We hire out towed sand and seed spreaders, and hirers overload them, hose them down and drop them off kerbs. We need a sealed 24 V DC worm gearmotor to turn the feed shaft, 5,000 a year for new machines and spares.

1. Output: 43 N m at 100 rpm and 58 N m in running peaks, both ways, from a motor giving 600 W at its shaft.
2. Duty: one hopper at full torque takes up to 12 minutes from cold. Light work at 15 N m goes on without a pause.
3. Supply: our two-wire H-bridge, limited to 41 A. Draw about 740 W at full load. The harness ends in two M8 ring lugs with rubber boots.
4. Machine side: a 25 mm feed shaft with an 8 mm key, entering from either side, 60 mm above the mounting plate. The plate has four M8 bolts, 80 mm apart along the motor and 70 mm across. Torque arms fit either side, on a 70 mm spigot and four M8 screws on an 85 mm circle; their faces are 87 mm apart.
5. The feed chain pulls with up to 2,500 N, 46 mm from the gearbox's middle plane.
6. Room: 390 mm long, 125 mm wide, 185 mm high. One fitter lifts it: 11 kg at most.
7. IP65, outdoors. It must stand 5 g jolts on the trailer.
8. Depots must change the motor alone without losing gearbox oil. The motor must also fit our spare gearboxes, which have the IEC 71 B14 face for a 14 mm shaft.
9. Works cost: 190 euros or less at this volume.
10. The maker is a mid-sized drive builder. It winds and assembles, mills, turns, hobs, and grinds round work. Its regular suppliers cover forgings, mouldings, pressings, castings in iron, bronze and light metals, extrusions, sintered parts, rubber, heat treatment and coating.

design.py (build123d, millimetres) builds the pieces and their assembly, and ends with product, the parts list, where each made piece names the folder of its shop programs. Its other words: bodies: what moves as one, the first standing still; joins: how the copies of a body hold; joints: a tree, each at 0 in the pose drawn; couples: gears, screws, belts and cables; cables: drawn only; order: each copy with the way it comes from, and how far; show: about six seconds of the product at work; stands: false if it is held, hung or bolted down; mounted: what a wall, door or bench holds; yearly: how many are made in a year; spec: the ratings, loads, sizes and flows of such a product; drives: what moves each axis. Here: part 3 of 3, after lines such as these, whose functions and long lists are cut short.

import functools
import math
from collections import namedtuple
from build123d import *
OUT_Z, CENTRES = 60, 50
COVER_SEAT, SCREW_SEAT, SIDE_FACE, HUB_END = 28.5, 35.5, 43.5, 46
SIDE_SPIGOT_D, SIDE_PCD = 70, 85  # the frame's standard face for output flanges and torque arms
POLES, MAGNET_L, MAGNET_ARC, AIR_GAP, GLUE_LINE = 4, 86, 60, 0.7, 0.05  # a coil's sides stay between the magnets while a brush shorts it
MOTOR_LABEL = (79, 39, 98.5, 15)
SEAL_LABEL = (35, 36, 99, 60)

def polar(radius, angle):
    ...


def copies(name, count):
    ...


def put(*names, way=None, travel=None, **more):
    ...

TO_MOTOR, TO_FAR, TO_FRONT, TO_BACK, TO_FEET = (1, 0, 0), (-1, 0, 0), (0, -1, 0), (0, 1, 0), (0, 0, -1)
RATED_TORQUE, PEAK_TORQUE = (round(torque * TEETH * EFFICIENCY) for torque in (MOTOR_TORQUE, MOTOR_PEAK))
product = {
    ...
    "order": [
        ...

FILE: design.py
        {"group": "stator", "steps": [put("Tube-1"), put(*copies("Magnet", POLES), way=TO_FAR, travel=115)]},  # then magnetised north and south by turns, which has no step
        {"group": "front", "steps": [put("Front shield-1"), put("Motor seal-1", way=TO_MOTOR, travel=25), put("Tube O-ring-1", way=TO_MOTOR, travel=10)]},
        {"group": "motor", "steps": [
            put("Rear shield-1"),
            put("Tube O-ring-2", way=TO_FAR, travel=10),
            put(*copies("Stud O-ring", 2), way=TO_MOTOR, travel=10),
            put("Terminal block-1", way=TO_FAR, travel=20),
            put("Plus bush-1", "Minus bush-1", way=TO_MOTOR, travel=10),
            put(*copies("Terminal stud", 2), way=TO_FAR, travel=50),
            put(*copies("Terminal washer", 2), way=TO_MOTOR, travel=25),
            put(*copies("Terminal lock washer", 2), way=TO_MOTOR, travel=25),
            put("Terminal nut-1", "Terminal nut-2", way=TO_MOTOR, travel=25),
            put("Terminal nut-3", "Terminal nut-4", way=TO_MOTOR, travel=15),  # the host's lugs go between the nuts
            put("Wave washer-1", way=TO_FAR, travel=20),
            put("@brush gear", way=TO_FAR, travel=15),
            put("Plate screw-1", *copies("Link screw", 2), way=TO_FAR, travel=30),
            put("@armature", way=TO_FAR, travel=45),  # four wires in the boxes' holes hold the brushes back, and are then drawn out
            put("@stator", way=TO_FAR, travel=210),
            put("@front", way=TO_FAR, travel=60),
            put(*copies("Tie bolt ring", 2), way=TO_FAR, travel=45),
            put(*copies("Tie bolt", 2), way=TO_FAR, travel=215),
            put("Key-1", way=TO_BACK, travel=10)]},
        put("@motor", way=TO_MOTOR, travel=45),  # its four bolts are then drawn up from the side, with a ring spanner
        put("Motor label-1", way=(0, *polar(1, 180 - MOTOR_LABEL[3])), travel=10),
        put("Seal label-1", way=(0, *polar(1, 180 - SEAL_LABEL[3])), travel=10),
    ],
    "show": [{"move": {"output": 360}, "seconds": 3, "steady": True}, {"move": {"output": 0}, "seconds": 3, "steady": True}],
    "stands": False,
    "mounted": ["Housing-1"],
    "spec": {
        "grams": 9800,  # an estimate: reducer 3.3 kg, motor 6.5 kg
        "volts": 24, "watts": 740, "ip": 65,  # 740 W drawn for 581 W at the motor's shaft, warm
        "mates": [["Housing-1", f"PCD {SIDE_PCD}"], ["Output cover-1", f"PCD {SIDE_PCD}"]],
        "loads": [{"on": "Hub-1", "newtons": 2500, "way": [0, 0, -1], "at": [0, -HUB_END, OUT_Z]}, {"joint": "output", "newton_metres": PEAK_TORQUE}]},
}
